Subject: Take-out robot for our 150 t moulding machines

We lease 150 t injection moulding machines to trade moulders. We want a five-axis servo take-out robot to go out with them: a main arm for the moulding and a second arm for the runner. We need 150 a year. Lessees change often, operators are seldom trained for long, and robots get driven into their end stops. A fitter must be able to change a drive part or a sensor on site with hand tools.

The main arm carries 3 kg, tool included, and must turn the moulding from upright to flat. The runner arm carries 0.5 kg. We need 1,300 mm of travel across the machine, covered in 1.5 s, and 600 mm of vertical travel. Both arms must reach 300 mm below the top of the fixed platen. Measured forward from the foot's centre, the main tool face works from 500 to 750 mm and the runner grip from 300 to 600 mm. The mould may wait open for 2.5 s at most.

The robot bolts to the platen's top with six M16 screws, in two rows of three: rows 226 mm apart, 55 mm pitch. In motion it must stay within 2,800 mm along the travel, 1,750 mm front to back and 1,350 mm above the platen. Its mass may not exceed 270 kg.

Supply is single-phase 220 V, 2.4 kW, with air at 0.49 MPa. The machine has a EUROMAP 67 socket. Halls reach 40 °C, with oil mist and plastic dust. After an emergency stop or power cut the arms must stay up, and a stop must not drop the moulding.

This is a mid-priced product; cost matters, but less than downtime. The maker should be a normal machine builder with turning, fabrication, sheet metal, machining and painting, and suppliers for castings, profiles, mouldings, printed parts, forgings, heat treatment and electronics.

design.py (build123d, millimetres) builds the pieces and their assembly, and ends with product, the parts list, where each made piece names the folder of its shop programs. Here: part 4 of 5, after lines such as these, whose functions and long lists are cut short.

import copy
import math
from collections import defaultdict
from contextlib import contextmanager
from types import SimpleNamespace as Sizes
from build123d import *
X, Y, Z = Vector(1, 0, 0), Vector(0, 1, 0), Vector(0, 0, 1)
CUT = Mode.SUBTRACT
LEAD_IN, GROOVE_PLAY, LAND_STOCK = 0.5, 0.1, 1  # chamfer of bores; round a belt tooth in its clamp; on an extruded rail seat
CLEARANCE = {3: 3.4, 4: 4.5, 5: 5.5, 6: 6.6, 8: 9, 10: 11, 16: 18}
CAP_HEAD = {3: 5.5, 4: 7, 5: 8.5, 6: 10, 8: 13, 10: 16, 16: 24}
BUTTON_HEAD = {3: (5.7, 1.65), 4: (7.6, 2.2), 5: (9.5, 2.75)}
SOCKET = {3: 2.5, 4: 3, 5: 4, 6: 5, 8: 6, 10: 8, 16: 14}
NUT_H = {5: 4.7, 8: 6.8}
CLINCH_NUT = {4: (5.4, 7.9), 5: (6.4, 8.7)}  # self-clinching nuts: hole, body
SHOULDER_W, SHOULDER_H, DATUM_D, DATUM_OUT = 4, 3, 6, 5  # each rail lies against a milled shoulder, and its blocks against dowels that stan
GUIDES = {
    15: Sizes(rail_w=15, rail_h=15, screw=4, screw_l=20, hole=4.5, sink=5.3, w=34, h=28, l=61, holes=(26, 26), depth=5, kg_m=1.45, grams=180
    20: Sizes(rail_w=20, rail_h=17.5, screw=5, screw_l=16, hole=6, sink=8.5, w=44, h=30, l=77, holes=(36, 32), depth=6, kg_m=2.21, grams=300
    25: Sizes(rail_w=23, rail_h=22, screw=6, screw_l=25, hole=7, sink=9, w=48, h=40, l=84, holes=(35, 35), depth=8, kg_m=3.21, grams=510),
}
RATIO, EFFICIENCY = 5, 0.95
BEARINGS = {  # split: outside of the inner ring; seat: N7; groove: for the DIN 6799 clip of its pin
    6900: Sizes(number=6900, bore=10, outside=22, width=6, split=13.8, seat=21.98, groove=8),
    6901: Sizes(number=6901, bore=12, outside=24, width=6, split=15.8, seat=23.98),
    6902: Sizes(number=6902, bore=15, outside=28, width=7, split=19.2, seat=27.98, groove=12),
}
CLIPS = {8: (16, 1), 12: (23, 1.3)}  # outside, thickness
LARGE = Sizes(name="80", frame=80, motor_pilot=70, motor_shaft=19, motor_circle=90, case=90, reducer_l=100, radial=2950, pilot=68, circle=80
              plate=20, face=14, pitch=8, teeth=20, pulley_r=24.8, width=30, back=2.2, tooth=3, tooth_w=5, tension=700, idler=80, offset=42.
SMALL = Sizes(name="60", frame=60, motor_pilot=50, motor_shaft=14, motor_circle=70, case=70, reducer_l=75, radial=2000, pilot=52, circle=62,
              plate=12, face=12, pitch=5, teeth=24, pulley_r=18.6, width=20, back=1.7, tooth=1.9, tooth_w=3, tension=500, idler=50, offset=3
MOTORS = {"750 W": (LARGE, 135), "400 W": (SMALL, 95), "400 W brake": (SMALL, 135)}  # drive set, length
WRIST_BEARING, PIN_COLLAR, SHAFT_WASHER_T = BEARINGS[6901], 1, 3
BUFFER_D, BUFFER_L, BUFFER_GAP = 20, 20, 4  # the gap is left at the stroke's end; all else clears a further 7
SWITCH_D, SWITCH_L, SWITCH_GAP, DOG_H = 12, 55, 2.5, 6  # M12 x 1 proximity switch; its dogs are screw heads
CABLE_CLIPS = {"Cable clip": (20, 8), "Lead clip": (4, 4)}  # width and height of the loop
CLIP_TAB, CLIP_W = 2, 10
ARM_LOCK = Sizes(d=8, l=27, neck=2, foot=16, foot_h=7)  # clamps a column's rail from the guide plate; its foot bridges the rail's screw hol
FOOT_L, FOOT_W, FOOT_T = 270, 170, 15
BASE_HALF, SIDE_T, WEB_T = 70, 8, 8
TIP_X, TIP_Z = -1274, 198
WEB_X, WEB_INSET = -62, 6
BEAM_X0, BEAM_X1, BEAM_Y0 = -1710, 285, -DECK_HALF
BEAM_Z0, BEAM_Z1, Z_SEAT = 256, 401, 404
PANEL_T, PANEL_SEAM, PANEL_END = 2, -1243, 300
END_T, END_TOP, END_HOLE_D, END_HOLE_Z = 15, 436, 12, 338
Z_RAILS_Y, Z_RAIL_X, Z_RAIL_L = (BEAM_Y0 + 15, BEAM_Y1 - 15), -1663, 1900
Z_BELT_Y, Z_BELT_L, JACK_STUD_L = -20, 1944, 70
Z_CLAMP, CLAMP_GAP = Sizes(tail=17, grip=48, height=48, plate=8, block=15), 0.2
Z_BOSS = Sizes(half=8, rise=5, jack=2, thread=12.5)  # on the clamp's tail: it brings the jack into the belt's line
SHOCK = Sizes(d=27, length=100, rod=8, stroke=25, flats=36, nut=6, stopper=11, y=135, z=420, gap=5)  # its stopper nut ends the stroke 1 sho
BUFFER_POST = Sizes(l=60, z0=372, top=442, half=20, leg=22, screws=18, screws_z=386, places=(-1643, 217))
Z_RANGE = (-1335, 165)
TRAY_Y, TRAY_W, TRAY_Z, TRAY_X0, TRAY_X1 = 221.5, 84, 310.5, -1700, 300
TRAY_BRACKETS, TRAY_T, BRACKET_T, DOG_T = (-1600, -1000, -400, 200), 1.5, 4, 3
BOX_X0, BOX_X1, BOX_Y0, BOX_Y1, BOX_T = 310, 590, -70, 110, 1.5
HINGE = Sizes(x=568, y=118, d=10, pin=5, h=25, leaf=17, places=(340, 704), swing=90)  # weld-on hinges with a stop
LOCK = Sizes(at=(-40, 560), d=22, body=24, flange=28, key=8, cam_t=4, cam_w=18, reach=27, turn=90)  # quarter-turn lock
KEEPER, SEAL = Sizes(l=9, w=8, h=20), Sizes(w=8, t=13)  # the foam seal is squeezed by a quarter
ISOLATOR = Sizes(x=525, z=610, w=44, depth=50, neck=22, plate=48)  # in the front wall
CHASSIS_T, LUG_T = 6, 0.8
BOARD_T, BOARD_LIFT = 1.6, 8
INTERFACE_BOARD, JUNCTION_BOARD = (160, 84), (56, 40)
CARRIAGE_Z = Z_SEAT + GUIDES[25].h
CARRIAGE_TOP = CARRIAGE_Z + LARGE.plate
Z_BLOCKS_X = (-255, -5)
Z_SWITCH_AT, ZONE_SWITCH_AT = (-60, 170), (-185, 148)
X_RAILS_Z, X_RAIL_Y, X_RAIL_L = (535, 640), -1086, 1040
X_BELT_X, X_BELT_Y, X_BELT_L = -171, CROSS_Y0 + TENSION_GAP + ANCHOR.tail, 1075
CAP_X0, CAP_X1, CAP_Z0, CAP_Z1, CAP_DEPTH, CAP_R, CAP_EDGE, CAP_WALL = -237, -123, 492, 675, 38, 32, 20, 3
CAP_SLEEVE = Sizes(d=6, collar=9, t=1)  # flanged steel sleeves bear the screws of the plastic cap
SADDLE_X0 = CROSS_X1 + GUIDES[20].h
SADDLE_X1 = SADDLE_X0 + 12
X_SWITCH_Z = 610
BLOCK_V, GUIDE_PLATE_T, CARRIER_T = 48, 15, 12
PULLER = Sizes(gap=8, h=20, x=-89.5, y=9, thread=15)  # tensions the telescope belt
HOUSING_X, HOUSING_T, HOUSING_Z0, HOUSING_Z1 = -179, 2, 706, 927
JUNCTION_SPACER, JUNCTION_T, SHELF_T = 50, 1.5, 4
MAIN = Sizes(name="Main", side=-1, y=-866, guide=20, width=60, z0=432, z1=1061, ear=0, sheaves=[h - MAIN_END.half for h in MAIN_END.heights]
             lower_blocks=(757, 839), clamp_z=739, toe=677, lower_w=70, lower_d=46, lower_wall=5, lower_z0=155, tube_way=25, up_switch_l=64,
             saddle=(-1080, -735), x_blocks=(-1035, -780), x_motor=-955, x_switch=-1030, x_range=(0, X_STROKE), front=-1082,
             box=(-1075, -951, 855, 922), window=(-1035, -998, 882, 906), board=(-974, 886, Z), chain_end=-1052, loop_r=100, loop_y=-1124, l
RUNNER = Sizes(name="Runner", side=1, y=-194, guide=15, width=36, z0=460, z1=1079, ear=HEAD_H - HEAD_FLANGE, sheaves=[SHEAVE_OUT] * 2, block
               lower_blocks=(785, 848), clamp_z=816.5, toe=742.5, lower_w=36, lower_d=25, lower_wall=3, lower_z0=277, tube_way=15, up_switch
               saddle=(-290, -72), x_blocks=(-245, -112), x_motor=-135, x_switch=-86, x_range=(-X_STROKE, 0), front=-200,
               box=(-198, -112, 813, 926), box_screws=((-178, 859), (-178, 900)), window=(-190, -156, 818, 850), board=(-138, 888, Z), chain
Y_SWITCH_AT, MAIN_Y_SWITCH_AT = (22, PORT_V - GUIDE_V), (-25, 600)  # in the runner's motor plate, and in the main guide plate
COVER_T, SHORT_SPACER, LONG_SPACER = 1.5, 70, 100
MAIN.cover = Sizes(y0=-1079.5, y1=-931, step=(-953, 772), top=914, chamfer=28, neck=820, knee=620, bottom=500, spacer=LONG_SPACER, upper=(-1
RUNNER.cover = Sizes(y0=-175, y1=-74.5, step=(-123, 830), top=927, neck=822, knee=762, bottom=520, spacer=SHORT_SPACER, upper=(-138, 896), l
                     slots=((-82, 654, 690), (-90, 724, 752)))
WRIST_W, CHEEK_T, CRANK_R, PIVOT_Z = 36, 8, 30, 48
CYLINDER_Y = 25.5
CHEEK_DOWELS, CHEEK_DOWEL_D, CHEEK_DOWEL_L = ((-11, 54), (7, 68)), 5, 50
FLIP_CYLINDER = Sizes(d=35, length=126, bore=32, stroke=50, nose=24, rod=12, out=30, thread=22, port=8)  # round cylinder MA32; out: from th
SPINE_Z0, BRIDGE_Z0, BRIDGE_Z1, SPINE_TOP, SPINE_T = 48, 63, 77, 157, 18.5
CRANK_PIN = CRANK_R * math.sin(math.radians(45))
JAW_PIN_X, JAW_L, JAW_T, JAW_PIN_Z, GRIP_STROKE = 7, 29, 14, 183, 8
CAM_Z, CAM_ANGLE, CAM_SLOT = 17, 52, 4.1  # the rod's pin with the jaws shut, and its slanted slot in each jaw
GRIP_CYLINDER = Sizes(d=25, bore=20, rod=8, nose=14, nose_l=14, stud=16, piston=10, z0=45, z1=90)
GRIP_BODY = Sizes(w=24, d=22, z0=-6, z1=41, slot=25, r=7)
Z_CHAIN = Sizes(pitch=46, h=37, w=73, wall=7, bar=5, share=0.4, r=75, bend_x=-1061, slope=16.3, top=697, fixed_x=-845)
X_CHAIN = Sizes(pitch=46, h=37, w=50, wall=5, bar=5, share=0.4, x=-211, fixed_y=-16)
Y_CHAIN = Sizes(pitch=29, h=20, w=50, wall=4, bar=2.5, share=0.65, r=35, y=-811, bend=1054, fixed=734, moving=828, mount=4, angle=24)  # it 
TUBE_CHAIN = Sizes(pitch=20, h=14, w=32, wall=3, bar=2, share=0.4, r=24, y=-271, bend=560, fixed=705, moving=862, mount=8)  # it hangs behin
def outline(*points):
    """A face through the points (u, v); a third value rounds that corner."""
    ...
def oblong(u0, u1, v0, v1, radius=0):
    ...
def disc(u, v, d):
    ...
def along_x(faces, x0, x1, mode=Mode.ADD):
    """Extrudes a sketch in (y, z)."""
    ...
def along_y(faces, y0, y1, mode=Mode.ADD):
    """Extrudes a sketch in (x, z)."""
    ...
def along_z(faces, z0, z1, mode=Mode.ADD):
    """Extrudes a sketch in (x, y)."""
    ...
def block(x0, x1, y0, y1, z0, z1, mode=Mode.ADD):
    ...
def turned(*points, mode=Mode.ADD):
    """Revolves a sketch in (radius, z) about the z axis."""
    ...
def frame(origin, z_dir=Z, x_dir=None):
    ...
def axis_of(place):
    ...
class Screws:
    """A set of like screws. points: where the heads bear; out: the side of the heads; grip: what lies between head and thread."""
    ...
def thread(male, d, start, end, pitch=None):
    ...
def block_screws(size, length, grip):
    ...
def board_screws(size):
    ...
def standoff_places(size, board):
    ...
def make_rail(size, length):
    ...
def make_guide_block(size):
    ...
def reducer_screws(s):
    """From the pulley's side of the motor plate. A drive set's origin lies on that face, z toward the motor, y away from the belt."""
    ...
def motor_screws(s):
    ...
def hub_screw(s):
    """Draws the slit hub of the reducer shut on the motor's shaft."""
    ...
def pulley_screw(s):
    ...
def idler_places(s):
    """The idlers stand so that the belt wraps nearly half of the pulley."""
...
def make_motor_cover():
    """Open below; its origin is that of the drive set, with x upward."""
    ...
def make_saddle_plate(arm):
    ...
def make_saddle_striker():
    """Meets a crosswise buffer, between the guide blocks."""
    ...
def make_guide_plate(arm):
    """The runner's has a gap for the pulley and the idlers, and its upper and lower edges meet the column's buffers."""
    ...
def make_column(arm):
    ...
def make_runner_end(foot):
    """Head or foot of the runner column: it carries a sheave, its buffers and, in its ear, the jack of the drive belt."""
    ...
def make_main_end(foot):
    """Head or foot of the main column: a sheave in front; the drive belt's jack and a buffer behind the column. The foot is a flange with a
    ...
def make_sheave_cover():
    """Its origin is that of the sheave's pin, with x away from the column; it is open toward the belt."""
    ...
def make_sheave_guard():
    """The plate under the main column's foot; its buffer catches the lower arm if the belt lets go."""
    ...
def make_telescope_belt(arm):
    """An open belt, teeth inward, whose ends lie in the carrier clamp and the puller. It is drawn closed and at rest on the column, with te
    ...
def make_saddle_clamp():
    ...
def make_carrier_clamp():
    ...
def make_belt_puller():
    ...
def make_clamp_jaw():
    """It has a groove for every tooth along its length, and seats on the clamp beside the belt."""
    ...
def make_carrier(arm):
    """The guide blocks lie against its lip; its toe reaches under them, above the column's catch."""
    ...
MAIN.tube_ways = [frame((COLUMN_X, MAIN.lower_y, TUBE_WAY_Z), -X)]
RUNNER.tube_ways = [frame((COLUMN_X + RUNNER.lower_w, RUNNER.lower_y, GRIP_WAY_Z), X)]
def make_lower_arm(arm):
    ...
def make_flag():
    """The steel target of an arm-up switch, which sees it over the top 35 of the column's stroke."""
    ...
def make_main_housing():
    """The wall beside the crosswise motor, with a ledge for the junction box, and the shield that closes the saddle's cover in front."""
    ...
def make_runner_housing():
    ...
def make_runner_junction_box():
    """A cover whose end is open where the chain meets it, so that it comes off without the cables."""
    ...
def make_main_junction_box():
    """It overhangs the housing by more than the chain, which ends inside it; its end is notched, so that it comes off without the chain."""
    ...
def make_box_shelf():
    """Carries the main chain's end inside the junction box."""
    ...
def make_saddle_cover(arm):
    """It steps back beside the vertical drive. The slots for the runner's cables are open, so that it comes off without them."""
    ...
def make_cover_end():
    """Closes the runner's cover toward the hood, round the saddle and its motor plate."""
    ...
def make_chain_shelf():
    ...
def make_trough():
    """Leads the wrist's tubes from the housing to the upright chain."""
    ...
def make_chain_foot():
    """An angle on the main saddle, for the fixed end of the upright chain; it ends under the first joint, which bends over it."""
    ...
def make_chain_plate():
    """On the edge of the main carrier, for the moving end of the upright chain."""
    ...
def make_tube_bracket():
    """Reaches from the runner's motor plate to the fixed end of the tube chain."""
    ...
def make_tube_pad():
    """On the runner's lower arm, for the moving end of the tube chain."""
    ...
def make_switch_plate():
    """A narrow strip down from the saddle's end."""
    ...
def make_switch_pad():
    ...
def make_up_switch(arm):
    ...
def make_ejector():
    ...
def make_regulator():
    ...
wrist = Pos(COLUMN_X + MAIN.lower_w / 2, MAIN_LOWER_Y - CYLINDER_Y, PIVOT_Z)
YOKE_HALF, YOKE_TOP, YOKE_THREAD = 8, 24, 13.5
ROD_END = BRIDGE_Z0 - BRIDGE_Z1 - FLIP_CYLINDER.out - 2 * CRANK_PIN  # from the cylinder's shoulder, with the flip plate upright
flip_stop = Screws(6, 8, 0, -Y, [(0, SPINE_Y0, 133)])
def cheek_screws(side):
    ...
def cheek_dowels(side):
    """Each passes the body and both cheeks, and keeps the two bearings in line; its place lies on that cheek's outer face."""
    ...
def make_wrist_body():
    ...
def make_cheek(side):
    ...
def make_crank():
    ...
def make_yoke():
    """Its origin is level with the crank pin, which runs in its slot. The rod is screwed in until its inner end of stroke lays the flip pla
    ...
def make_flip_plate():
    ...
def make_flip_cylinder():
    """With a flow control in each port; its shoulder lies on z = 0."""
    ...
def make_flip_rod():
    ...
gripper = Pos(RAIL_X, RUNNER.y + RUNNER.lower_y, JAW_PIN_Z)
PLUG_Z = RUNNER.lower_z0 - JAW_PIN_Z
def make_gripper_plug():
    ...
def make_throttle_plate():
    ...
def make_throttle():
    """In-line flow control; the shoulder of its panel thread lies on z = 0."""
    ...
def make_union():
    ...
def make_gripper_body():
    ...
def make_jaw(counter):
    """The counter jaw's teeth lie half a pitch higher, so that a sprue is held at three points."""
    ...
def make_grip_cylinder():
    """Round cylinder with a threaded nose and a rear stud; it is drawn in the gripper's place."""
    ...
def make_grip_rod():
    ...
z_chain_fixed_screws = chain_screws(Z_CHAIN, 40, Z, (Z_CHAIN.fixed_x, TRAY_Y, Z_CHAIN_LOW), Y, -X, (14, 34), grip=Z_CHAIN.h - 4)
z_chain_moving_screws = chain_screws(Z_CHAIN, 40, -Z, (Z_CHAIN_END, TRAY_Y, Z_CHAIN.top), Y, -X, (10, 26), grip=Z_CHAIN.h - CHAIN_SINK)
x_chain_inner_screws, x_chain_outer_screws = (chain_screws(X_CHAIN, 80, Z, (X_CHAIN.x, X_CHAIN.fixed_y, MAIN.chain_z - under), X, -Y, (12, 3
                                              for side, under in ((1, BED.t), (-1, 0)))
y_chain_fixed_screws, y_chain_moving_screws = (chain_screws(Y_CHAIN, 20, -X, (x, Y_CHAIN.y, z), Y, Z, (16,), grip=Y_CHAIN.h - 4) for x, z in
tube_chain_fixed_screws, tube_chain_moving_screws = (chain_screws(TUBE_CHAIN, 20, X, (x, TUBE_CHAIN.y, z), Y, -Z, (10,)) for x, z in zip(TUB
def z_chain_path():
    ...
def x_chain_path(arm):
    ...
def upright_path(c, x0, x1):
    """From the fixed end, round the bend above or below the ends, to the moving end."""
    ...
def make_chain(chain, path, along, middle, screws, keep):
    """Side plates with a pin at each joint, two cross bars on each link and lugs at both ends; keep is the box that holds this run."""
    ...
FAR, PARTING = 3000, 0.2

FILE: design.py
def make_z_chain(moving):
    top = TRAY_Z + Z_CHAIN.h
    keep = (-FAR, FAR, -FAR, FAR, top + PARTING, FAR) if moving else (-FAR, FAR, -FAR, FAR, 0, top)
    return make_chain(Z_CHAIN, z_chain_path(), along_y, TRAY_Y, [z_chain_moving_screws if moving else z_chain_fixed_screws], keep)


def make_x_chain(arm, moving):
    top = arm.chain_z + X_CHAIN.h / 2
    keep = (-FAR, FAR, -FAR, FAR, top + PARTING, FAR) if moving else (-FAR, FAR, -FAR, FAR, 0, top)
    return make_chain(X_CHAIN, x_chain_path(arm), along_x, X_CHAIN.x, [arm.chain_screws] if moving else [x_chain_inner_screws, x_chain_outer_screws], keep)


def make_y_chain(moving):
    side = Y_CHAIN_X[1] - Y_CHAIN.h / 2
    keep = (side, FAR, -FAR, FAR, 0, FAR) if moving else (-FAR, side - PARTING, -FAR, FAR, 0, FAR)
    return make_chain(Y_CHAIN, upright_path(Y_CHAIN, *Y_CHAIN_X), along_y, Y_CHAIN.y, [y_chain_moving_screws if moving else y_chain_fixed_screws], keep)


def make_tube_chain(moving):
    middle = sum(TUBE_CHAIN_X) / 2
    keep = (-FAR, middle, -FAR, FAR, 0, FAR) if moving else (middle + PARTING, FAR, -FAR, FAR, 0, FAR)
    return make_chain(TUBE_CHAIN, upright_path(TUBE_CHAIN, *TUBE_CHAIN_X), along_y, TUBE_CHAIN.y, [tube_chain_moving_screws if moving else tube_chain_fixed_screws], keep)


# ---------------------------------------------------------------- Standard parts

def hexagon(across_flats):
    r = across_flats / math.sqrt(3)
    return outline(*[(r * math.cos(k * math.pi / 3), r * math.sin(k * math.pi / 3)) for k in range(6)])


def make_screw(d, length, button):
    head_d, head_h = BUTTON_HEAD[d] if button else (CAP_HEAD[d], d)
    socket = 0.62 * d if button else SOCKET[d]
    crown = [(head_d / 2, 0.15 * head_h), (0.42 * head_d, 0.6 * head_h), (0.4 * d, head_h)] if button else [(head_d / 2, 0.9 * d), (head_d / 2 - 0.1 * d, d)]
    with BuildPart() as screw:
        turned((0, -length), (0.4 * d, -length), (d / 2, 0.1 * d - length), (d / 2, 0), (head_d / 2, 0), *crown, (0, head_h))
        along_z(hexagon(socket), 0.45 * head_h, head_h, CUT)
    return screw.part


def make_ring(bore, outside, length, inner_r=0, outer_r=0):
    with BuildPart() as ring:
        turned((bore / 2, 0, inner_r), (outside / 2, 0, outer_r), (outside / 2, length, outer_r), (bore / 2, length, inner_r))
    return ring.part


def make_pin(d, length, lead=0.1):
    with BuildPart() as pin:
        turned((0, 0), (d / 2 - lead * d, 0), (d / 2, lead * d), (d / 2, length - lead * d), (d / 2 - lead * d, length), (0, length))
    return pin.part


def make_nut(d, across_flats, height):
    with BuildPart() as nut:
        along_z(hexagon(across_flats), 0, height)
        along_z(disc(0, 0, d), 0, height, CUT)
    return nut.part


def make_clinch_nut(d):
    hole, body = CLINCH_NUT[d]
    with BuildPart() as nut:
        turned((d / 2, -0.9), (hole / 2, -0.9), (hole / 2, 0), (body / 2, 0), (body / 2, 2), (d / 2, 2))
    return nut.part


def make_clip(groove):
    outside, t = CLIPS[groove]
    throat, mouth = 0.41 * groove, 0.475 * groove
    with BuildPart() as clip:
        along_z(disc(0, 0, outside), 0, t)
        along_z(disc(0, 0, groove), 0, t, CUT)
        along_z(outline((0, -throat), (outside / 2, -mouth), (outside / 2, mouth), (0, throat)), 0, t, CUT)
    return clip.part


def make_lug():
    with BuildPart() as lug:
        along_z(disc(0, 0, 10), 0, LUG_T)
        block(0, 8, -2, 2, 0, LUG_T)
        block(8, 16, -2, 2, 0, 4)
        along_z(disc(0, 0, 5.3), 0, LUG_T, CUT)
    return lug.part


def make_cable_clip(w, h):
    """Its screw stands on the origin, and the cables run along y."""
    x = CLIP_W / 2
    with BuildPart() as clip:
        along_z(outline((x + 2, -x), (x + 2, x), (-x, x, x), (-x, -x, x)), 0, CLIP_TAB)
        along_y(outline((x, 0), (x + w + 2, 0, 3), (x + w + 2, h + 2, 3), (x, h + 2, 3)), -x, x)
        along_y(oblong(x + 1, x + w + 1, 1, h + 1, 2), -x, x, CUT)
        clip_screw.clear()
    return clip.part


def make_buffer():
    with BuildPart() as buffer:
        turned((0, -8), (2.5, -8), (2.5, 0), (BUFFER_D / 2, 0), (BUFFER_D / 2, BUFFER_L, 2), (0, BUFFER_L))
    return buffer.part


def make_arm_lock():
    """Its origin lies on the guide plate's inner face, with z toward the column; it is drawn released."""
    k, r = ARM_LOCK, ARM_LOCK.d / 2
    with BuildPart() as lock:
        turned((0, -k.l), (r - LEAD_IN, -k.l), (r, LEAD_IN - k.l), (r, k.neck), (k.foot / 2, k.neck), (k.foot / 2, k.neck + k.foot_h), (0, k.neck + k.foot_h))
        along_z(hexagon(4), -k.l, 5 - k.l, CUT)
    return lock.part


def make_switch():
    """Its sensing face lies on z = 0."""
    with BuildPart() as switch:
        turned((0, 0), (SWITCH_D / 2, 0), (SWITCH_D / 2, SWITCH_L + 15), (4, SWITCH_L + 15), (3, SWITCH_L + 22), (0, SWITCH_L + 22))
    return switch.part


def make_spacer(length):
    """M4, with a stud at one end and a thread in the other."""
    with BuildPart() as spacer:
        along_z(hexagon(7), 0, length)
        along_z(disc(0, 0, 4), -SPACER_STUD, 0)
        along_z(disc(0, 0, 4), length - SPACER_THREAD, length, CUT)
    return spacer.part


def make_oblong_grommet(w, h, wall):
    def rim(margin):
        return oblong(-w / 2 - margin, w / 2 + margin, -h / 2 - margin, h / 2 + margin, 6 + margin)

    with BuildPart() as grommet:
        along_z(rim(0), -wall, 0)
        along_z(rim(GROMMET_T), 0, GROMMET_T)
        along_z(rim(0.7), -wall - GROMMET_T, -wall)
        along_z(rim(-GROMMET_T), -wall - GROMMET_T, GROMMET_T, CUT)
    return grommet.part


def make_round_grommet(d, wall):
    r = d / 2
    with BuildPart() as grommet:
        turned((r - 1, -wall - 1.5), (r, -wall - 1.5), (r + 0.7, -wall), (r, -wall), (r, 0), (r + 2, 0), (r + 2, 1.5, 1), (r - 1, 1.5))
    return grommet.part


def make_stud(d, length):
    with BuildPart() as stud:
        along_z(disc(0, 0, d), -length, 0)
    return stud.part


# ---------------------------------------------------------------- Pieces

STEEL, ALUMINIUM, PROFILE, SHEET_ALUMINIUM = "mild steel S235", "aluminium 6061-T6", "aluminium 6063-T6", "aluminium 5052-H32"
GALVANISED, BOX_STEEL, STAINLESS, PIN_STEEL, ALLOY_STEEL = "galvanised steel DX51D", "steel DC01", "stainless steel 304", "steel C45", "alloy steel 42CrMo4"
BLUE, PALE, BOX_PAINT, BLACK, ANODISED = "#0b48dc paint", "#d9d8dc paint", "#dfe4dc paint", "#1c1c20 paint", "anodised aluminium"
COLUMN_ENDS = ("column head", "column foot")
pieces, shapes = {}, {}


def made(name, make, material, finish, **more):
    pieces[name] = {"folder": name.lower().replace(" ", "_"), "material": material, "finish": finish, **more}
    shapes[name] = make


def bought(name, make, what, **more):
    pieces[name] = {"bought": what, **more}
    shapes[name] = make


def fine_thread(d, pitch, start, end):
    return {"threads": [thread(False, d, start, end, pitch)]}


def list_made_pieces():
    for name, make in (("Foot", make_foot), ("Base side", make_base_side), ("Base top", make_base_top), ("Base tail", make_base_tail), ("Base belly", make_base_belly), ("Base tip", make_base_tip),
                       ("Base front web", make_base_front_web), ("Base rib", make_base_rib), ("Base back web", make_base_back_web)):
        made(name, make, STEEL, BLUE)
    made("Traverse beam", make_traverse_beam, PROFILE, ANODISED)
    made("Short front panel", make_short_front_panel, SHEET_ALUMINIUM, "#c9d3ec paint")
    made("Long front panel", make_long_front_panel, SHEET_ALUMINIUM, "#c9d3ec paint")
    made("End plate", make_end_plate, ALUMINIUM, BLUE)
    made("Stop block", make_stop_block, ALUMINIUM, BLUE)
    made("Buffer post", make_buffer_post, ALUMINIUM, BLUE)
    made("Crosswise beam", make_crosswise_beam, PROFILE, "#d3cecb paint")
    made("Side cover", make_side_cover, SHEET_ALUMINIUM, "#e2dedd paint")
    made("End cap", make_end_cap, "PA12", "#e3e5e0 paint")
    made("Chain tray", make_tray, GALVANISED, "zinc steel")
    made("Chassis", make_chassis, SHEET_ALUMINIUM, "aluminium")
    for name, make in (("Tray bracket", make_tray_bracket), ("Traverse dog", make_dog), ("Zone cam", make_zone_cam), ("Hood bracket", make_hood_bracket), ("Chain shelf", make_chain_shelf),
                       ("Box shelf", make_box_shelf), ("Chain foot", make_chain_foot), ("Chain plate", make_chain_plate), ("Striker", make_striker), ("Flag", make_flag)):
        made(name, make, STEEL, "zinc steel")
    for name, make in (("Switch pad", make_switch_pad), ("Tube bracket", make_tube_bracket)):
        made(name, make, SHEET_ALUMINIUM, ANODISED)
    made("Lock keeper", make_lock_keeper, STEEL, BOX_PAINT)
    made("Chain bed", make_chain_bed, BOX_STEEL, "#1d1d1f paint")
    for name, make in (("Box shell", make_box_shell), ("Box wall", make_box_wall), ("Box door", make_box_door)):
        made(name, make, BOX_STEEL, BOX_PAINT)
    for name, make in (("Hood", make_hood), ("Hood front", make_hood_front), ("Hood back", make_hood_back), ("Hood hatch", make_hood_hatch)):
        made(name, make, STAINLESS, "polished stainless steel")
    for name, make in (("Main housing", make_main_housing), ("Runner housing", make_runner_housing), ("Trough", make_trough), ("Switch plate", make_switch_plate), ("Throttle plate", make_throttle_plate),
                       ("Main junction box", make_main_junction_box), ("Runner junction box", make_runner_junction_box), ("Runner cover end", make_cover_end), ("Motor cover", make_motor_cover)):
        made(name, make, SHEET_ALUMINIUM, PALE)
    for name, make in (("Traverse clamp plate", make_traverse_clamp_plate), ("Traverse clamp block", make_traverse_clamp_block), ("Carriage plate", make_carriage_plate), ("Riser", make_riser),
                       ("Crosswise end", make_crosswise_end), ("Belt post", make_belt_post), ("Belt anchor", make_belt_anchor), ("Belt plate", make_belt_plate), ("X motor plate", make_x_motor_plate),
                       ("Sheave cover", make_sheave_cover), ("Sheave guard", make_sheave_guard), ("Tube pad", make_tube_pad), ("Belt puller", make_belt_puller), ("Saddle striker", make_saddle_striker),
                       ("Saddle clamp", make_saddle_clamp), ("Carrier clamp", make_carrier_clamp), ("Clamp jaw", make_clamp_jaw), ("Sheave", make_sheave), ("Wrist body", make_wrist_body),
                       ("Left cheek", lambda: make_cheek(-1)), ("Right cheek", lambda: make_cheek(1)), ("Crank", make_crank), ("Flip plate", make_flip_plate), ("Gripper plug", make_gripper_plug)):
        made(name, make, ALUMINIUM, ANODISED)
    for s in (LARGE, SMALL):
        made(f"Idler {s.name}", lambda s=s: make_idler(s), ALUMINIUM, ANODISED)
        made(f"Idler pin {s.name}", lambda s=s: make_idler_pin(s), PIN_STEEL, "blackened steel")
    for arm in (MAIN, RUNNER):
        for name, make, material, finish in (("saddle plate", make_saddle_plate, ALUMINIUM, ANODISED), ("guide plate", make_guide_plate, ALUMINIUM, ANODISED), ("carrier", make_carrier, ALUMINIUM, ANODISED),
                                             ("column", make_column, PROFILE, ANODISED), ("lower arm", make_lower_arm, PROFILE, "#e9e9ea paint"), ("motor plate", make_y_motor_plate, ALUMINIUM, ANODISED),
                                             ("cover", make_saddle_cover, SHEET_ALUMINIUM, PALE)):
            made(f"{arm.name} {name}", lambda arm=arm, make=make: make(arm), material, finish)
        for foot, name in enumerate(COLUMN_ENDS):
            made(f"{arm.name} {name}", lambda arm=arm, foot=foot: (make_main_end if arm is MAIN else make_runner_end)(foot), ALUMINIUM, ANODISED)
    for name, d, pitch, start, way in (*[("Carriage plate", SWITCH_D, 1, (*at, CARRIAGE_Z), Z * LARGE.plate) for at in (Z_SWITCH_AT, ZONE_SWITCH_AT)], ("Runner motor plate", SWITCH_D, 1, (*Y_SWITCH_AT, 0), Z * SMALL.plate),
                                       ("Main guide plate", SWITCH_D, 1, (MAIN_Y_SWITCH_AT[0], -BLOCK_V, MAIN_Y_SWITCH_AT[1]), -Y * GUIDE_PLATE_T),
                                       *[(f"{arm.name} saddle plate", SWITCH_D, 1, (SADDLE_X0, arm.x_switch, X_SWITCH_Z), X * (SADDLE_X1 - SADDLE_X0)) for arm in (MAIN, RUNNER)],
                                       *[("Carrier clamp", 8, None, puller_axis(end).position, -end * Z * PULLER.thread) for end in (-1, 1)],
                                       *[(f"{arm.name} guide plate", ARM_LOCK.d, None, arm.lock.position, arm.side * Y * GUIDE_PLATE_T) for arm in (MAIN, RUNNER)],
                                       ("Traverse clamp block", 8, None, (-Z_CLAMP.tail, Z_BOSS.jack, 0), X * Z_BOSS.thread)):
        pieces[name].setdefault("threads", []).append(thread(False, d, start, Vector(start) + way, pitch))
    made("Yoke", make_yoke, ALLOY_STEEL, "blackened steel", **fine_thread(10, 1.25, (0, CYLINDER_Y, YOKE_TOP), (0, CYLINDER_Y, YOKE_TOP - YOKE_THREAD)))
    made("Jaw", lambda: make_jaw(False), ALLOY_STEEL, "nickel")
    made("Counter jaw", lambda: make_jaw(True), ALLOY_STEEL, "nickel")
    made("Gripper body", make_gripper_body, ALUMINIUM, BLACK, **fine_thread(GRIP_CYLINDER.nose, 1.5, (0, 0, GRIP_BODY.z1), (0, 0, GRIP_BODY.slot)))
    made("Interface board", lambda: make_board(INTERFACE_BOARD), "FR4", "green")
    made("Junction board", lambda: make_board(JUNCTION_BOARD), "FR4", "green")

def list_bought_pieces():
    steel, black = {"material": "steel", "finish": "steel"}, {"material": "PA6", "finish": "black plastic"}
    belt = {"material": "TPU", "finish": "#d9d9c0 plastic"}
    for name, size, length in (("Traverse rail", 25, Z_RAIL_L), ("Crosswise rail", 20, X_RAIL_L), ("Main rail", MAIN.guide, MAIN.rail_l), ("Runner rail", RUNNER.guide, RUNNER.rail_l)):
        bought(name, lambda size=size, length=length: make_rail(size, length), f"profile rail HGR{size} x {length}", grams=round(GUIDES[size].kg_m * length), **steel)
    for size, g in GUIDES.items():
        bought(f"Guide block {size}", lambda size=size: make_guide_block(size), f"linear guide block HGH{size}CA with wipers, tapped M{g.screw} x {g.depth}", material="steel", finish="blackened steel", grams=g.grams,
               threads=block_screws(size, 0, 0).threads(g.depth + 1))
    for kind, what, case, rotor in (("750 W", "750 W 2.39 Nm", 1950, 550), ("400 W", "400 W 1.27 Nm", 950, 300), ("400 W brake", "400 W 1.27 Nm with spring-applied 24 V brake of 1.5 Nm", 1300, 450)):
        what = f"AC servo motor 220 V 3000 rpm {what}, 17-bit multi-turn absolute encoder"
        bought(f"Servo {kind}", lambda kind=kind: make_motor(kind), what, material="aluminium", finish="#25262a paint", grams=case)
        bought(f"Rotor {kind}", lambda kind=kind: make_rotor(kind), what, grams=rotor, **steel)
    for s, case, output, hub, pulley in ((LARGE, 2200, 930, 170, 180), (SMALL, 1000, 300, 100, 60)):
        what, top = f"planetary reducer, frame {s.case}, ratio {RATIO}, output bearings for {s.radial} N radial", s.face - s.shaft_l
        bought(f"Reducer {s.name}", lambda s=s: make_reducer(s), what, material="steel", finish="aluminium", grams=case, threads=reducer_screws(s).threads(15) + motor_screws(s).threads(12))
        bought(f"Reducer output {s.name}", lambda s=s: make_reducer_output(s), what, grams=output, threads=[thread(False, s.screw, (0, 0, top), (0, 0, top + 17))], **steel)
        bought(f"Reducer input {s.name}", lambda s=s: make_reducer_input(s), what, grams=hub, threads=hub_screw(s).threads(8), **steel)
        bought(f"Pulley {s.name}", lambda s=s: make_pulley(s), f"timing pulley S{s.pitch}M {s.teeth} teeth, low flanges, keyed bore {s.shaft}", material="aluminium", finish="aluminium", grams=pulley)
        bought(f"Shaft washer {s.name}", lambda s=s: make_pulley_washer(s), f"large washer {CLEARANCE[s.screw]} x {s.shaft + 6} x {SHAFT_WASHER_T}", **steel)
        bought(f"Belt bight {s.name}", lambda s=s: make_bight(s), f"open timing belt S{s.pitch}M x {s.width}, high-flex steel cord", **belt)
    for name, s, length in (("Traverse belt", LARGE, Z_BELT_L), ("Crosswise belt", SMALL, X_BELT_L), ("Main belt", SMALL, MAIN.belt_l), ("Runner belt", SMALL, RUNNER.belt_l)):
        bought(name, lambda s=s, length=length: make_belt(s, length), f"open timing belt S{s.pitch}M x {s.width}, high-flex steel cord", **belt)
    for arm in (MAIN, RUNNER):
        bought(f"{arm.name} telescope belt", lambda arm=arm: make_telescope_belt(arm), "open timing belt S5M x 15, high-flex steel cord", **belt)
    for half, moving in (("fixed", False), ("moving", True)):
        bought(f"Traverse chain {half} run", lambda moving=moving: make_z_chain(moving), f"cable chain 25 x 57 R{Z_CHAIN.r} with strain-relief ends", **black)
        bought(f"Upright chain {half} run", lambda moving=moving: make_y_chain(moving), f"cable chain 15 x 42 R{Y_CHAIN.r} with strain-relief ends", **black)
        bought(f"Tube chain {half} run", lambda moving=moving: make_tube_chain(moving), f"cable chain 10 x 26 R{TUBE_CHAIN.r} with strain-relief ends", **black)
        for arm in (MAIN, RUNNER):
            bought(f"{arm.name} chain {half} run", lambda arm=arm, moving=moving: make_x_chain(arm, moving), f"cable chain 25 x 38 R{arm.loop_r} with strain-relief ends", **black)
    stopping = "braking resistor, dynamic brake, encoder battery and safe torque off"
    for name, what, grams, colour in (("Servo drive 400 W", f"servo drive 220 V 400 W, 2.8 A, 8.4 A peak, with brake relay, {stopping}", 900, "#30333a"),
                                      ("Servo drive 750 W", f"servo drive 220 V 750 W, 5.5 A, 16.5 A peak, with {stopping}", 1100, "#30333a"),
                                      ("Power supply", "switching power supply 220 V to 24 V 4.5 A", 340, "#b8bcc0"), ("Breaker", "two-pole circuit breaker 230 V 16 A, curve C", 230, "#e8e8e8"),
                                      ("Mains filter", "mains filter 250 V 16 A", 250, "#b8bcc0"), ("Contactor", "contactor 230 V 18 A with mirror contact, coil 24 V", 380, "#4a4d52"),
                                      ("Safety relay", "two-channel safety relay 24 V 4 W, monitored reset, two instant and two delayed contacts 6 A", 235, "#e6c619"),
                                      ("Motion controller", "five-axis motion controller 24 V 12 W with I/O", 350, "#30333a"),
                                      ("Valve island", "valve island 24 V 2.5 W: one 5/3 closed-centre and four 5/2 solenoid valves", 650, "#c4c8cc"),
                                      ("Runner valve", "5/2 solenoid valve 24 V 2.5 W", 70, "#c4c8cc"), ("Earth bar", "earth terminal bar, 6 ways", 25, "#6fae3c")):
        bought(name, lambda name=name: make_unit(name), what, material="PC-ABS V0", finish=f"{colour} plastic", grams=grams)
    grey = {"material": "PC-ABS V0", "finish": "#c9ccc6 plastic"}
    bought("Fan", make_fan, "filter fan 120 x 38, 24 V 6 W, with louvre and mat, IP54", grams=420, **grey)
    bought("Exit filter", make_exit_filter, "exit filter 148 with louvre and mat, IP54", grams=130, **grey)
    bought("Entry plate", make_entry_plate, "cable entry plate with 15 membranes and strain relief, IP54", material="TPE", finish="#8d9094 plastic")
    for d, colour in ((40, "#b4b2ba"), (20, "black")):
        bought(f"Gland M{d}", lambda d=d: make_gland(d), f"cable gland M{d} with strain relief", material="PA6", finish=f"{colour} plastic", threads=[thread(True, d, (0, 0, 0), (0, 0, -9), 1.5)])
    bought("Stop button", make_stop_button, "emergency stop button 22 mm, four NC contacts 24 V 3 A", material="PC", finish="red plastic", threads=[thread(True, 22, (0, 0, 0), (0, 0, -14), 1)])
    bought("Isolator", make_isolator, "two-pole main switch 230 V 25 A for a 22 mm hole", material="PC-ABS V0", finish="#4a4d52 plastic", grams=120,
           threads=[thread(True, ISOLATOR.neck, (0, 0, 0), (0, 0, 9), 1)])
    bought("Isolator handle", make_isolator_handle, "rotary handle for the main switch, lockable", material="PC", finish="red plastic", **fine_thread(ISOLATOR.neck, 1, (0, 0, 0), (0, 0, 11)))
    bought("Door seal", make_door_seal, f"self-adhesive closed-cell EPDM foam strip {SEAL.w} x {SEAL.t}", material="EPDM foam", finish="black rubber")
    bought("Hinge post", make_hinge_post, f"weld-on hinge knuckle {HINGE.d} x {HINGE.h} with stop", material="steel", finish=BOX_PAINT)
    bought("Hinge cap", make_hinge_cap, f"weld-on hinge knuckle {HINGE.d} x {HINGE.h}", material="steel", finish=BOX_PAINT)
    bought("Hinge pin", make_hinge_pin, f"grooved hinge pin {HINGE.pin} x {2 * HINGE.h} with head", **steel)
    lock = f"quarter-turn cabinet lock, square key {LOCK.key}"
    bought("Lock case", make_lock_case, lock, material="zinc", finish="chrome", threads=[thread(True, LOCK.d, (0, 0, 0), (0, 0, -LOCK.body), 1)])
    bought("Lock insert", make_lock_insert, lock, material="zinc", finish="chrome", threads=cam_screw.threads(15))
    bought("Lock cam", make_lock_cam, f"cam {LOCK.reach} for a quarter-turn lock", material="steel", finish="zinc steel")
    for d, pitch, flats in ((40, 1.5, 46), (20, 1.5, 26), (22, 1, 28), (14, 1.5, 19), (12, 1, 17), (8, 0.75, 11)):
        bought(f"Lock nut M{d}", lambda d=d, flats=flats: make_nut(d, flats, 4), f"lock nut M{d} x {pitch}", material="brass", finish="nickel", **fine_thread(d, pitch, (0, 0, 0), (0, 0, 4)))
    for arm in (MAIN, RUNNER):
        w, h = arm.window_size
        bought(f"{arm.name} housing grommet", lambda w=w, h=h: make_oblong_grommet(w, h, HOUSING_T), f"grommet strip for {HOUSING_T} sheet, round an opening {w:g} x {h:g}", material="rubber", finish="black rubber")
    bought("Ring lug", make_lug, "ring terminal M5 for 2.5 mm2", material="copper", finish="nickel")
    for arm in (MAIN, RUNNER):
        bought(f"{arm.name} grommet", lambda arm=arm: make_round_grommet(arm.tube_way, arm.lower_wall), f"open grommet {arm.tube_way} x {arm.lower_wall}", material="rubber", finish="black rubber")
    bought("Regulator", make_regulator, "filter-regulator G1/4, 0.8 MPa, with shut-off valve, gauge, twin outlet and pressure switch 24 V", material="aluminium", finish="aluminium", grams=280)
    bought("Ejector", make_ejector, "twin vacuum ejector with vacuum switches 24 V", material="aluminium", finish="aluminium", grams=220, threads=ejector_screws.threads(10))
    bought("Throttle", make_throttle, "in-line flow control for a panel, tube 4", material="brass", finish="nickel", threads=[thread(True, 8, (0, 0, 0), (0, 0, 10), 0.75)])
    bought("Tool port", make_union, "push-in bulkhead union M10, tube 4", material="brass", finish="nickel", threads=[thread(True, 10, (0, 0, 0), (0, 0, -12), 1)])
    bought("Proximity switch", make_switch, "inductive proximity switch M12, range 4, 24 V PNP", material="brass", finish="nickel", grams=40, threads=[thread(True, SWITCH_D, (0, 0, SWITCH_L + 15), (0, 0, 0), 1)])
    for name, arm in (("Up switch", RUNNER), ("Long up switch", MAIN)):
        bought(name, lambda arm=arm: make_up_switch(arm), f"inductive proximity switch 17 x 17 x {arm.up_switch_l}, range 5, 24 V PNP", material="ABS", finish="#d8d0ce plastic", grams=arm.up_switch_l,
               threads=up_switch_screws(arm, 0, 0).threads(9))
    for name, (w, h) in CABLE_CLIPS.items():
        bought(name, lambda w=w, h=h: make_cable_clip(w, h), f"P-clip {w} x {h}, steel with a rubber lining", material="steel", finish="zinc steel")
    bought("Cap sleeve", make_cap_sleeve, f"flanged spacer sleeve {CLEARANCE[4]} x {CAP_SLEEVE.d} x {CAP_WALL}", **steel)
    bought("Buffer", make_buffer, f"urethane buffer {BUFFER_D} x {BUFFER_L} with M5 stud", material="TPU", finish="#2a2a2a plastic", threads=[thread(True, 5, (0, 0, 0), (0, 0, -8))])
    bought("Arm lock", make_arm_lock, f"clamping screw M{ARM_LOCK.d} x 30 with swivel foot {ARM_LOCK.foot} and hexagon socket 4", threads=[thread(True, ARM_LOCK.d, (0, 0, 0), (0, 0, -ARM_LOCK.l))], **steel)
    shock = f"hydraulic shock absorber M{SHOCK.d} x 1.5, stroke {SHOCK.stroke}, 147 J, with return spring"
    bought("Shock absorber", make_shock_absorber, shock, material="steel", finish="blackened steel", grams=300, threads=[thread(True, SHOCK.d, (0, 0, -SHOCK.length), (0, 0, 0), 1.5)])
    bought("Shock rod", make_shock_rod, shock, grams=45, **steel)
    for name, height in (("Stopper nut", SHOCK.stopper), ("Shock nut", SHOCK.nut)):
        bought(name, lambda height=height: make_nut(SHOCK.d, SHOCK.flats, height), f"steel nut M{SHOCK.d} x 1.5, {height} high", **steel, **fine_thread(SHOCK.d, 1.5, (0, 0, 0), (0, 0, height)))
    for name, length in (("Box spacer", JUNCTION_SPACER), *[(f"Cover spacer {length}", length) for length in (SHORT_SPACER, LONG_SPACER)]):
        bought(name, lambda length=length: make_spacer(length), f"hexagon spacer M4 x {length}, steel", **steel,
               threads=[thread(True, 4, (0, 0, 0), (0, 0, -SPACER_STUD)), thread(False, 4, (0, 0, length), (0, 0, length - SPACER_THREAD))])
    c = GRIP_CYLINDER
    flip, grip = "pneumatic cylinder 32 x 50 with axial rear port, flow controls and two reed switches", f"pneumatic cylinder {c.bore} x {GRIP_STROKE} for sprue grippers, cross-drilled rod, with reed switch"
    bought("Flip cylinder", make_flip_cylinder, flip, material="aluminium", finish="stainless steel", grams=210, threads=[thread(True, FLIP_CYLINDER.nose, (0, 0, 0), (0, 0, BRIDGE_Z0 - BRIDGE_Z1), 2)])
    bought("Flip rod", make_flip_rod, flip, grams=120, threads=[thread(True, 10, (0, 0, ROD_END + FLIP_CYLINDER.thread), (0, 0, ROD_END), 1.25)], **steel)
    bought("Grip cylinder", make_grip_cylinder, grip, material="aluminium", finish=BLACK, grams=55,
           threads=[thread(True, c.nose, (0, 0, c.z0), (0, 0, c.z0 - c.nose_l), 1.5), thread(True, 8, (0, 0, c.z1), (0, 0, c.z1 + c.stud))])
    bought("Grip rod", make_grip_rod, grip, grams=28, **steel)
    for number, b in BEARINGS.items():
        bought(f"Inner ring {number}", lambda b=b: make_ring(b.bore, b.split, b.width, inner_r=0.3), f"BEARING {number}")
        bought(f"Outer ring {number}", lambda b=b: make_ring(b.split + 0.6, b.outside, b.width, outer_r=0.3), f"BEARING {number}")
    for d, length in ((8, 20), (12, 50), (6, 16), (CHEEK_DOWEL_D, CHEEK_DOWEL_L)):
        bought(f"Dowel {d}x{length}", lambda d=d, length=length: make_pin(d, length), f"ISO2338 {d}x{length}")
    for d, length in ((8, 24), (4, GRIP_BODY.d)):  # yoke and jaws slide on these, greased
        bought(f"Dowel {d}x{length}", lambda d=d, length=length: make_pin(d, length), f"hardened dowel pin ISO 8734 A, {d} m6 x {length}", **steel)
    for d in CLINCH_NUT:
        bought(f"Clinch nut M{d}", lambda d=d: make_clinch_nut(d), f"CLINCH M{d}")
    for length in (BOARD_LIFT + HOUSING_T, BOARD_LIFT + CHASSIS_T):
        bought(f"Standoff M3x{length}", lambda length=length: make_ring(3, 4.2, length), f"STANDOFF M3x{length}")
    for groove in CLIPS:
        bought(f"Clip {groove}", lambda groove=groove: make_clip(groove), f"DIN6799 {groove}")
    for name, what, sizes in (("Nut M5", "ISO4032 M5", (5, 8, NUT_H[5])), ("Nut M8", "ISO4032 M8", (8, 13, NUT_H[8])), ("Thin nut M8", "ISO4035 M8", (8, 13, 4)), ("Rod nut", "ISO4035 M10x1.25", (10, 16, 5))):
        bought(name, lambda sizes=sizes: make_nut(*sizes), what)
    bought("Jack stud", lambda: make_stud(8, JACK_STUD_L), f"ROD M8x{JACK_STUD_L}")


# ---------------------------------------------------------------- Assembly, in the order of the shop floor

places, bodies, joins, joints, stops, couples, loops, drives, order = defaultdict(list), defaultdict(list, frame=[]), [], [], [], [], [], [], []
bench = Sizes(body="frame", steps=order)


def new(name, place=Pos(), body=None):
    """Adds a copy to a body, and gives its name."""
    places[name].append(place)
    bodies[body or bench.body].append(f"{name}-{len(places[name])}")
    return f"{name}-{len(places[name])}"


def put(copies, way=None, travel=80, **how):
    copies = [copies] if isinstance(copies, str) else list(copies)
    bench.steps.append({"put": copies, **({"from": [round(v, 4) for v in way], "travel": travel} if way is not None else {}), **how})
    return copies[0] if len(copies) == 1 else copies


def fit(name, place=Pos(), way=None, travel=80, body=None, **how):
    """Puts one copy, or several of one piece, in a step of their own."""
    return put([new(name, p, body) for p in (place if isinstance(place, list) else [place])], way, travel, **how)


def screw(screws, *where, body=None):
    screws = screws.at(*where) if where else screws
    button = screws.name.startswith("Button")
    bought(screws.name, lambda: make_screw(screws.d, screws.length, button), f"{'ISO7380' if button else 'ISO4762'} M{screws.d}x{screws.length}")
    by_way = defaultdict(list)
    for place in screws.places:
        by_way[tuple(round(v, 4) + 0.0 for v in axis_of(place))].append(place)
    return [fit(screws.name, some, way, screws.length + 12, body) for way, some in by_way.items()]


def screw_in(name, place, travel=30, body=None):
    return fit(name, place, axis_of(place), travel, body)


def join(a, others, how):
    joins.extend([a, b, how] for b in ([others] if isinstance(others, str) else others))


def clinch(screws, t, sheet):
    for place in screws.places:
        join(sheet, screw_in(f"Clinch nut M{screws.d}", place * Pos(0, 0, -screws.grip - t) * Rot(180, 0, 0), 6), "press")


def dowels(d, length, out, seats, plate):
    """Pressed into a plate, and standing that far out of it."""
    for place in seats:
        join(plate, screw_in(f"Dowel {d}x{length}", place * Pos(0, 0, out - length)), "press")


def clip_on(name, *where):
    for place in where:
        screw_in(name, place, 15)
    screw(clip_screw, *where)


@contextmanager
def on(body):
    before, bench.body = bench.body, body
    yield
    bench.body = before


@contextmanager
def aside(name, way=None, travel=300, **how):
    """What is put inside is built on the bench first, and then goes on as one."""
    outer, bench.steps = bench.steps, []
    yield
    order.append({"group": name, "steps": bench.steps})
    bench.steps = outer
    put(f"@{name}", way, travel, **how)


def joint(name, kind, parent, child, at, axis, limits=None, **more):
    joints.append({"name": name, "type": kind, "on": parent, "moves": child, "at": list(Vector(at)), "axis": list(axis), **({"range": list(limits)} if limits else {}), **more})


def bearing(number, place, way, inner_body, outer_body):
    return put([new(f"Inner ring {number}", place, inner_body), new(f"Outer ring {number}", place, outer_body)], way, 20)


def idler(name, roller, s, place, plate):
    """A pressed pin, a roller on two bearings and a clip; gives the roller."""
    out, length, b = axis_of(place), idler_length(s), s.bearing
    pin = screw_in(f"Idler pin {s.name}", place)
    join(pin, plate, "press")
    with aside(name, out, 45):
        wheel = fit(roller, place * Pos(0, 0, PIN_COLLAR), body=name)
        for z, way in ((0, -out), (length - b.width, out)):
            _, outer = bearing(b.number, place * Pos(0, 0, PIN_COLLAR + z), way, bench.body, name)
            join(outer, wheel, "press")
    clip = fit(f"Clip {b.groove}", place * Pos(0, 0, PIN_COLLAR + length), -Plane(place).x_dir, b.groove + 6)
    join(clip, pin, "snap")
    joint(name, "hinge", bench.body, name, place.position, out)
    return wheel


def drive_set(axis, kind, place, plate, motor_turn=0):
    """Reducer, pulley, idlers and servo on a motor plate; gives what the belt and the controller need of them."""
    s, up, carrier = MOTORS[kind][0], axis_of(place), bench.body
    pulley_body, rotor_body = f"{axis} pulley", f"{axis} rotor"
    _, output, hub = put([new(f"Reducer {s.name}", place), new(f"Reducer output {s.name}", place, pulley_body), new(f"Reducer input {s.name}", place, rotor_body)], up, 60)
    screw(reducer_screws(s), place)
    with on(pulley_body):
        pulley = fit(f"Pulley {s.name}", place, -up, 60)
        fit(f"Shaft washer {s.name}", place, -up, 30)
        screw(pulley_screw(s), place)
    idlers = [idler(f"{axis} idler {k + 1}", f"Idler {s.name}", s, place * pin, plate) for k, pin in enumerate(idler_places(s))]
    flange = place * Pos(0, 0, s.face + s.reducer_l) * Rot(0, 0, motor_turn)
    motor = put([new(f"Servo {kind}", flange), new(f"Rotor {kind}", flange, rotor_body)], up, 50)
    screw(hub_screw(s), place, body=rotor_body)
    join(hub, motor[1], "clamp")
    screw(motor_screws(s), place)
    for body in (pulley_body, rotor_body):
        joint(body, "hinge", carrier, body, place.position, up)
    couples.append({"follows": rotor_body, "drive": pulley_body, "ratio": RATIO, "between": [hub, output], "unit": True})
    return Sizes(axis=axis, s=s, place=place, body=carrier, pulley=pulley, idlers=idlers, motor=motor, brake="brake" in kind)


def belt_drive(drive, belt, torque, belt_moves):
    """The toothed pulley pulls itself along the belt, or the belt past itself; the belt's back rolls on the two idlers. Gives the bight."""
    s, axis = drive.s, drive.axis
    bight = new(f"Belt bight {s.name}", drive.place, drive.body)
    turn, sense = s.pitch * s.teeth, round(Plane(drive.place).x_dir.dot(X + Y + Z)) * (-1 if belt_moves else 1)
    # The pulley's teeth carry the whole drive, a pitch for each tooth, and the idlers only roll
    for k, roller in enumerate(drive.idlers):
        couples.append({"follows": f"{axis} idler {k + 1}", "drive": axis, "between": [roller, belt], "friction": True})
    couples.append({"follows": f"{axis} pulley", "drive": axis, "ratio": sense * 360 / turn, "between": [drive.pulley, belt], "belt": bight})
    force = math.floor(torque * RATIO * EFFICIENCY * 2000 * math.pi / turn)
    drives.append({"joint": drive.axis, "by": drive.motor, "rated": force, "peak": 3 * force, "speed": 3000 / 60 / RATIO * turn, "brake": drive.brake})
    return bight


def thread_belt(name, place, torque, *driven, belt_moves=False):
    belt = fit(name, place, in_place="threaded")
    put([belt_drive(drive, belt, torque, belt_moves) for drive in driven], in_place="threaded")


def anchor_belt(place, anchors):
    back = Plane(place).y_dir
    if place is x_belt:
        for anchor, away in zip(anchors, (-120 * Y, 60 * Z)):
            fit("Belt anchor", anchor, path=[list(back * -2.5), list(away)])
            fit("Belt plate", anchor, path=[list(back * 10), list(away)])
    else:
        fit("Belt anchor", anchors, X, 40)
        fit("Belt plate", anchors, back, 20)
    screw(anchor_screws(), *anchors)


def proximity_switch(place, nut_at):
    screw_in("Proximity switch", place, 90)
    screw_in("Lock nut M12", place * Pos(0, 0, nut_at), 80)


def earth_stud(place):
    """A screw through the bare sheet, and a ring lug between two nuts."""
    screw(earth_screw, place)
    for name, z in (("Nut M5", BOX_T), ("Ring lug", BOX_T + NUT_H[5]), ("Nut M5", BOX_T + NUT_H[5] + LUG_T)):
        screw_in(name, place * Pos(0, 0, z), 15)


def board_on(sheet, t, name, size, place):
    up = axis_of(place)
    join(sheet, fit(f"Standoff M3x{BOARD_LIFT + t}", [p * Pos(0, 0, -t) for p in standoff_places(size, place)], -up, 20), "press")
    fit(name, place, up, 20)
    screw(board_screws(size), place)


def build_base():
    foot = fit("Foot")
    front = fit("Base front web", Pos(WEB_X, 0, FOOT_T), Z, 300)
    rib = fit("Base rib", Pos(WEB_X, 0, FOOT_T), -X)
    back = fit("Base back web", Pos(), Z, 300)
    near = fit("Base side", Pos(0, -BASE_HALF, 0), -Y)
    far = fit("Base side", Pos(0, INSIDE, 0), Y)
    tip = fit("Base tip", Pos(TIP_X, 0, TIP_Z), -X)
    belly = fit("Base belly", Pos(TIP_X + WEB_T + 0.5, 0, TIP_Z + 5) * Rot(0, BELLY_SLOPE, 0), Z, 200)
    top = fit("Base top", Pos(), Z)
    tail = fit("Base tail", Pos(), Z)
    for side in (near, far):
        join(side, [foot, front, back, tip, belly, top, tail], "weld")
    join(foot, [front, rib, back], "weld")
    join(rib, front, "weld")


def build_traverse():
    with aside("traverse beam", Z, 80):
        beam = fit("Traverse beam")
        dowels(8, 20, 8, beam_dowels, beam)
    screw(beam_screws)
    fit("Traverse rail", z_rails, Z)
    screw(z_rail_screws)
    with on("carriage"), aside("carriage", -X, 1800):
        plate = fit("Carriage plate")
        dowels(DATUM_D, 16, DATUM_OUT, z_datums, plate)
        dowels(8, 20, 8, riser_dowels, plate)
        fit("Guide block 25", z_blocks, -Z)
        screw(z_block_screws)
        fit("Striker", strikers, -Z)
        screw(striker_screws, *strikers)
        drive = drive_set("Z", "750 W", z_drive, plate, 90)
        for place in z_switches:
            proximity_switch(place, CARRIAGE_TOP - place.position.Z)
    joint("Z", "slide", "frame", "carriage", (sum(Z_BLOCKS_X) / 2, 0, Z_SEAT), X, Z_RANGE)
    thread_belt("Traverse belt", z_belt, 2.39, drive)
    drives[-1].update(peak=600, speed=1400)  # capped in the drive, so that a runaway stays within the shock absorbers
    fit("Traverse clamp block", z_clamps, Y, 30)
    fit("Traverse clamp plate", z_clamps, path=[[0, -6, 0], [0, 0, 60]])
    screw(z_clamp_screws, *z_clamps)
    for end, way in ((left_end, -X), (right_end, X)):
        fit("End plate", end, way)
        screw(end_screws, end)
    jack = frame((BEAM_X0 - END_T, Z_JACK_Y, Z_BELT_Z), -X)
    screw_in("Jack stud", jack * Pos(0, 0, JACK_STUD_L - (z_belt.position.X - Z_CLAMP.tail + Z_BOSS.thread - 2.5 - jack.position.X)), 90)
    for k in range(2):
        screw_in("Nut M8", jack * Pos(0, 0, NUT_H[8] * k), 40)
    screw(Screws(8, 25, END_T, X, [(BEAM_X1 + END_T, Z_JACK_Y, Z_BELT_Z)]))
    fit("Stop block", z_stops, Z, 60)
    screw(stop_screws, *z_stops)
    screw_in("Ring lug", beam_earth, 15)
    screw(beam_earth_screw)
    for name, x in (("Short front panel", BEAM_X0), ("Long front panel", PANEL_SEAM + 1)):
        join(beam, fit(name, Pos(x, BEAM_Y0, BEAM_Z0), -Y), "glue")  # acrylic bonding tape
    for name, where, screws in (("Regulator", [regulator], regulator_screws), ("Tray bracket", tray_brackets, bracket_screws)):
        fit(name, where, Y, 200)
        screw(screws, *where)
    with aside("tray", Z, 60):
        tray = fit("Chain tray")
        for screws in (z_chain_fixed_screws, tray_screws.at(*tray_brackets)):
            clinch(screws, TRAY_T, tray)
    screw(tray_screws, *tray_brackets)
    for name, place, screws in (("Traverse dog", z_dog, dog_screws), ("Zone cam", Pos(), zone_cam_screws)):
        fit(name, place, Y, 200)
        screw(screws, place)
    for k, (post, shock) in enumerate(zip(z_posts, z_shocks), 1):
        shock_absorber(f"shock absorber {k}", post, shock)


def shock_absorber(name, post, case):
    """It is clamped in its post between two nuts, of which the front one is the hard stop."""
    out, seat = axis_of(case), case * Pos(0, 0, 1 - SHOCK.stopper)
    with aside(name, Y, 200):
        fit("Buffer post", post)
        unit = put([new("Shock absorber", case), new("Shock rod", case, name)], out, 130)
        fit("Stopper nut", seat, out, 45)
        fit("Shock nut", seat * Pos(0, 0, -BUFFER_POST.l - SHOCK.nut), -out, 45)
    screw(buffer_post_screws, post)
    joint(name, "slide", "frame", name, case.position, -out, (0, SHOCK.stroke), holds_by="load")
    stops.extend({"joint": name, "at": at, "between": unit[::-1]} for at in (0, SHOCK.stroke))

def build_door():
    """Gives its seal, and the cam of its lock."""
    door = fit("Box door")
    join(door, fit("Hinge cap", hinges, Y, 30), "weld")
    clinch(fan_screws, BOX_T, door)
    seal = fit("Door seal", Pos(), -X, 40)
    join(seal, door, "glue")  # its own acrylic adhesive
    screw_in("Fan", fan, 60)
    screw(fan_screws)
    screw_in("Stop button", stop_button, 60)
    fit("Lock nut M22", stop_button * Pos(0, 0, -BOX_T - 4), -X, 48)
    earth_stud(door_earth)
    lock = put([new("Lock case", door_lock), new("Lock insert", door_lock, "door lock")], X, 40)
    fit("Lock nut M22", door_lock * Pos(0, 0, -BOX_T - 4), -X, 35)
    with on("door lock"):
        cam = fit("Lock cam", door_lock, -X, 15)
        screw(cam_screw, door_lock)
    joint("door lock", "hinge", "door", "door lock", door_lock.position, -X, (0, LOCK.turn))
    stops.extend({"joint": "door lock", "at": at, "between": lock[::-1]} for at in (0, LOCK.turn))
    return seal, cam


def build_control_box():
    with aside("control box", X, 300):
        shell = fit("Box shell")
        wall = fit("Box wall", Pos(), Y, 250)
        join(shell, wall, "weld")  # TIG, stitched
        catch = fit("Lock keeper", keeper, X, 30)
        join(shell, catch, "weld")
        posts = fit("Hinge post", hinges, Y, 30)
        join(wall, posts, "weld")
        clinch(box_screws, BOX_T, shell)
        with aside("chassis", X, 320):
            chassis = fit("Chassis")
            board_on(chassis, CHASSIS_T, "Interface board", INTERFACE_BOARD, interface_board)
            for name, place in reversed(cabinet.values()):
                fit(name, place, axis_of(place), 20)
                screw(unit_screws(name), place)
        screw(chassis_screws)
        for name, place, screws in (("Exit filter", exit_filter, louvre_screws), ("Entry plate", entry_plate, entry_screws)):
            screw_in(name, place)
            screw(screws, place)
        for d, place in glands:
            screw_in(f"Gland M{d}", place, 60)
            fit(f"Lock nut M{d}", place * Pos(0, 0, -BOX_T - 4), path=[[0, 8, 0], [40, 0, 0]])
        fit("Isolator", isolator, path=[[0, 14, 0], [100, 0, 0]])
        screw_in("Isolator handle", isolator, 20)
        earth_stud(shell_earth)
        with on("door"), aside("door", path=[[0, 0, KEEPER.h], [80, 0, 0]]):
            seal, cam = build_door()
        for post, place in zip(posts, hinges):
            join(post, fit("Hinge pin", place, Z, 2 * HINGE.h + 5), "press")
    screw(box_screws)
    joint("door", "hinge", "frame", "door", hinges[0].position, Z, (0, HINGE.swing), after={"door lock": LOCK.turn}, holds_by=[cam, catch])
    stops.extend([{"joint": "door", "at": 0, "between": [seal, shell]}, {"joint": "door", "at": HINGE.swing, "between": ["Hinge cap-1", posts[0]]}])


def build_wrist():
    body = fit("Wrist body", wrist)
    cylinder = wrist * Pos(0, CYLINDER_Y, BRIDGE_Z1)
    ram = put([new("Flip cylinder", cylinder), new("Flip rod", cylinder, "flip rod")], Z, 180)
    fit("Rod nut", wrist * Pos(0, CYLINDER_Y, YOKE_TOP - CRANK_PIN), -Z, 30, "flip rod")
    fit("Yoke", wrist * Pos(0, 0, -CRANK_PIN), -Z, 30, "flip rod")
    upright_stop, = screw(flip_stop, wrist)
    stops.extend([{"joint": "wrist", "at": 0, "between": ["Flip plate-1", upright_stop]}, {"joint": "wrist", "at": 90, "between": ram[::-1]}])
    with on("flip plate"), aside("crank", -X, 60):
        crank = fit("Crank", wrist)
        pivot = fit("Dowel 12x50", wrist * frame((-25, 0, 0), X), X, 60)
        join(crank, [pivot, fit("Dowel 8x24", wrist * frame((0.5 - WRIST_W / 2, CRANK_PIN, -CRANK_PIN), X), X, 40)], "press")
    for side, name in ((-1, "Left cheek"), (1, "Right cheek")):
        with aside(name.lower(), side * X, 40):
            cheek = fit(name, wrist)
            inner, outer = bearing(6901, wrist * frame((side * WRIST_W / 2, 0, 0), side * X), -side * X, "flip plate", bench.body)
            join(outer, cheek, "press")
            join(inner, pivot, "press")
        screw(cheek_screws(side), wrist)
    for place in cheek_dowels(1):  # the reamer is run through cheeks and body together, with the bearings in line
        join(screw_in(f"Dowel {CHEEK_DOWEL_D}x{CHEEK_DOWEL_L}", wrist * place * Pos(0, 0, -1 - CHEEK_DOWEL_L), 60), ["Left cheek-1", body, "Right cheek-1"], "press")
    joint("wrist", "hinge", bench.body, "flip plate", wrist.position, X, (0, 90))
    joint("flip rod", "slide", bench.body, "flip rod", cylinder.position, Z, (-0.05, 2 * CRANK_PIN + 0.05))
    loops.append({"between": ["flip rod", "flip plate"], "at": list(wrist.position + Vector(0, CRANK_PIN, -CRANK_PIN)), "axis": list(X), "type": "slot", "along": list(Y)})
    drives.append({"joint": "wrist", "by": ram, "rated": 7, "peak": 11.8, "speed": 225, "brake": False})  # 0.49 MPa on a 32 bore and a 30 crank


def build_gripper():
    """Cylinder and body are each turned to their aim, and locked by a nut."""
    ram = put([new("Grip cylinder", gripper), new("Grip rod", gripper, "grip rod")])
    fit("Thin nut M8", gripper * Pos(0, 0, PLUG_Z - 4), Z, 20)
    fit("Lock nut M14", gripper * Pos(0, 0, GRIP_BODY.z1), -Z, 40)
    fit("Gripper plug", gripper, Z, 30)
    body = fit("Gripper body", gripper, -Z, 60)
    cam_pin, slant = gripper.position + Z * CAM_Z, math.radians(CAM_ANGLE)
    joint("grip", "slide", bench.body, "grip rod", cam_pin, -Z, (0, GRIP_STROKE))
    stops.append({"joint": "grip", "at": GRIP_STROKE, "between": ram[::-1]})
    for k, (side, jaw) in enumerate(((1, "Jaw"), (-1, "Counter jaw"))):
        name = f"jaw {k + 1}"
        fit(jaw, gripper * Rot(0, 0, 180 * k), side * X, 40, name)
        join(body, fit(f"Dowel 4x{GRIP_BODY.d}", gripper * frame((side * JAW_PIN_X, -GRIP_BODY.d / 2, 0), Y), Y, 40), "press")
        joint(name, "hinge", bench.body, name, gripper.position + X * side * JAW_PIN_X, -side * Y, (-0.2, 27))
        loops.append({"between": [name, "grip rod"], "at": list(cam_pin), "axis": list(Y), "type": "slot", "along": [-side * math.cos(slant), 0, math.sin(slant)]})
    join(ram[1], fit(f"Dowel 4x{GRIP_BODY.d}", gripper * frame((0, -GRIP_BODY.d / 2, CAM_Z), Y), Y, 40, "grip rod"), "glue")  # retaining compound
    drives.append({"joint": "grip", "by": ram, "rated": 116, "peak": 129, "speed": 60, "brake": False})  # 0.49 MPa on a 20 bore less its rod; the jaws shut as the rod draws in
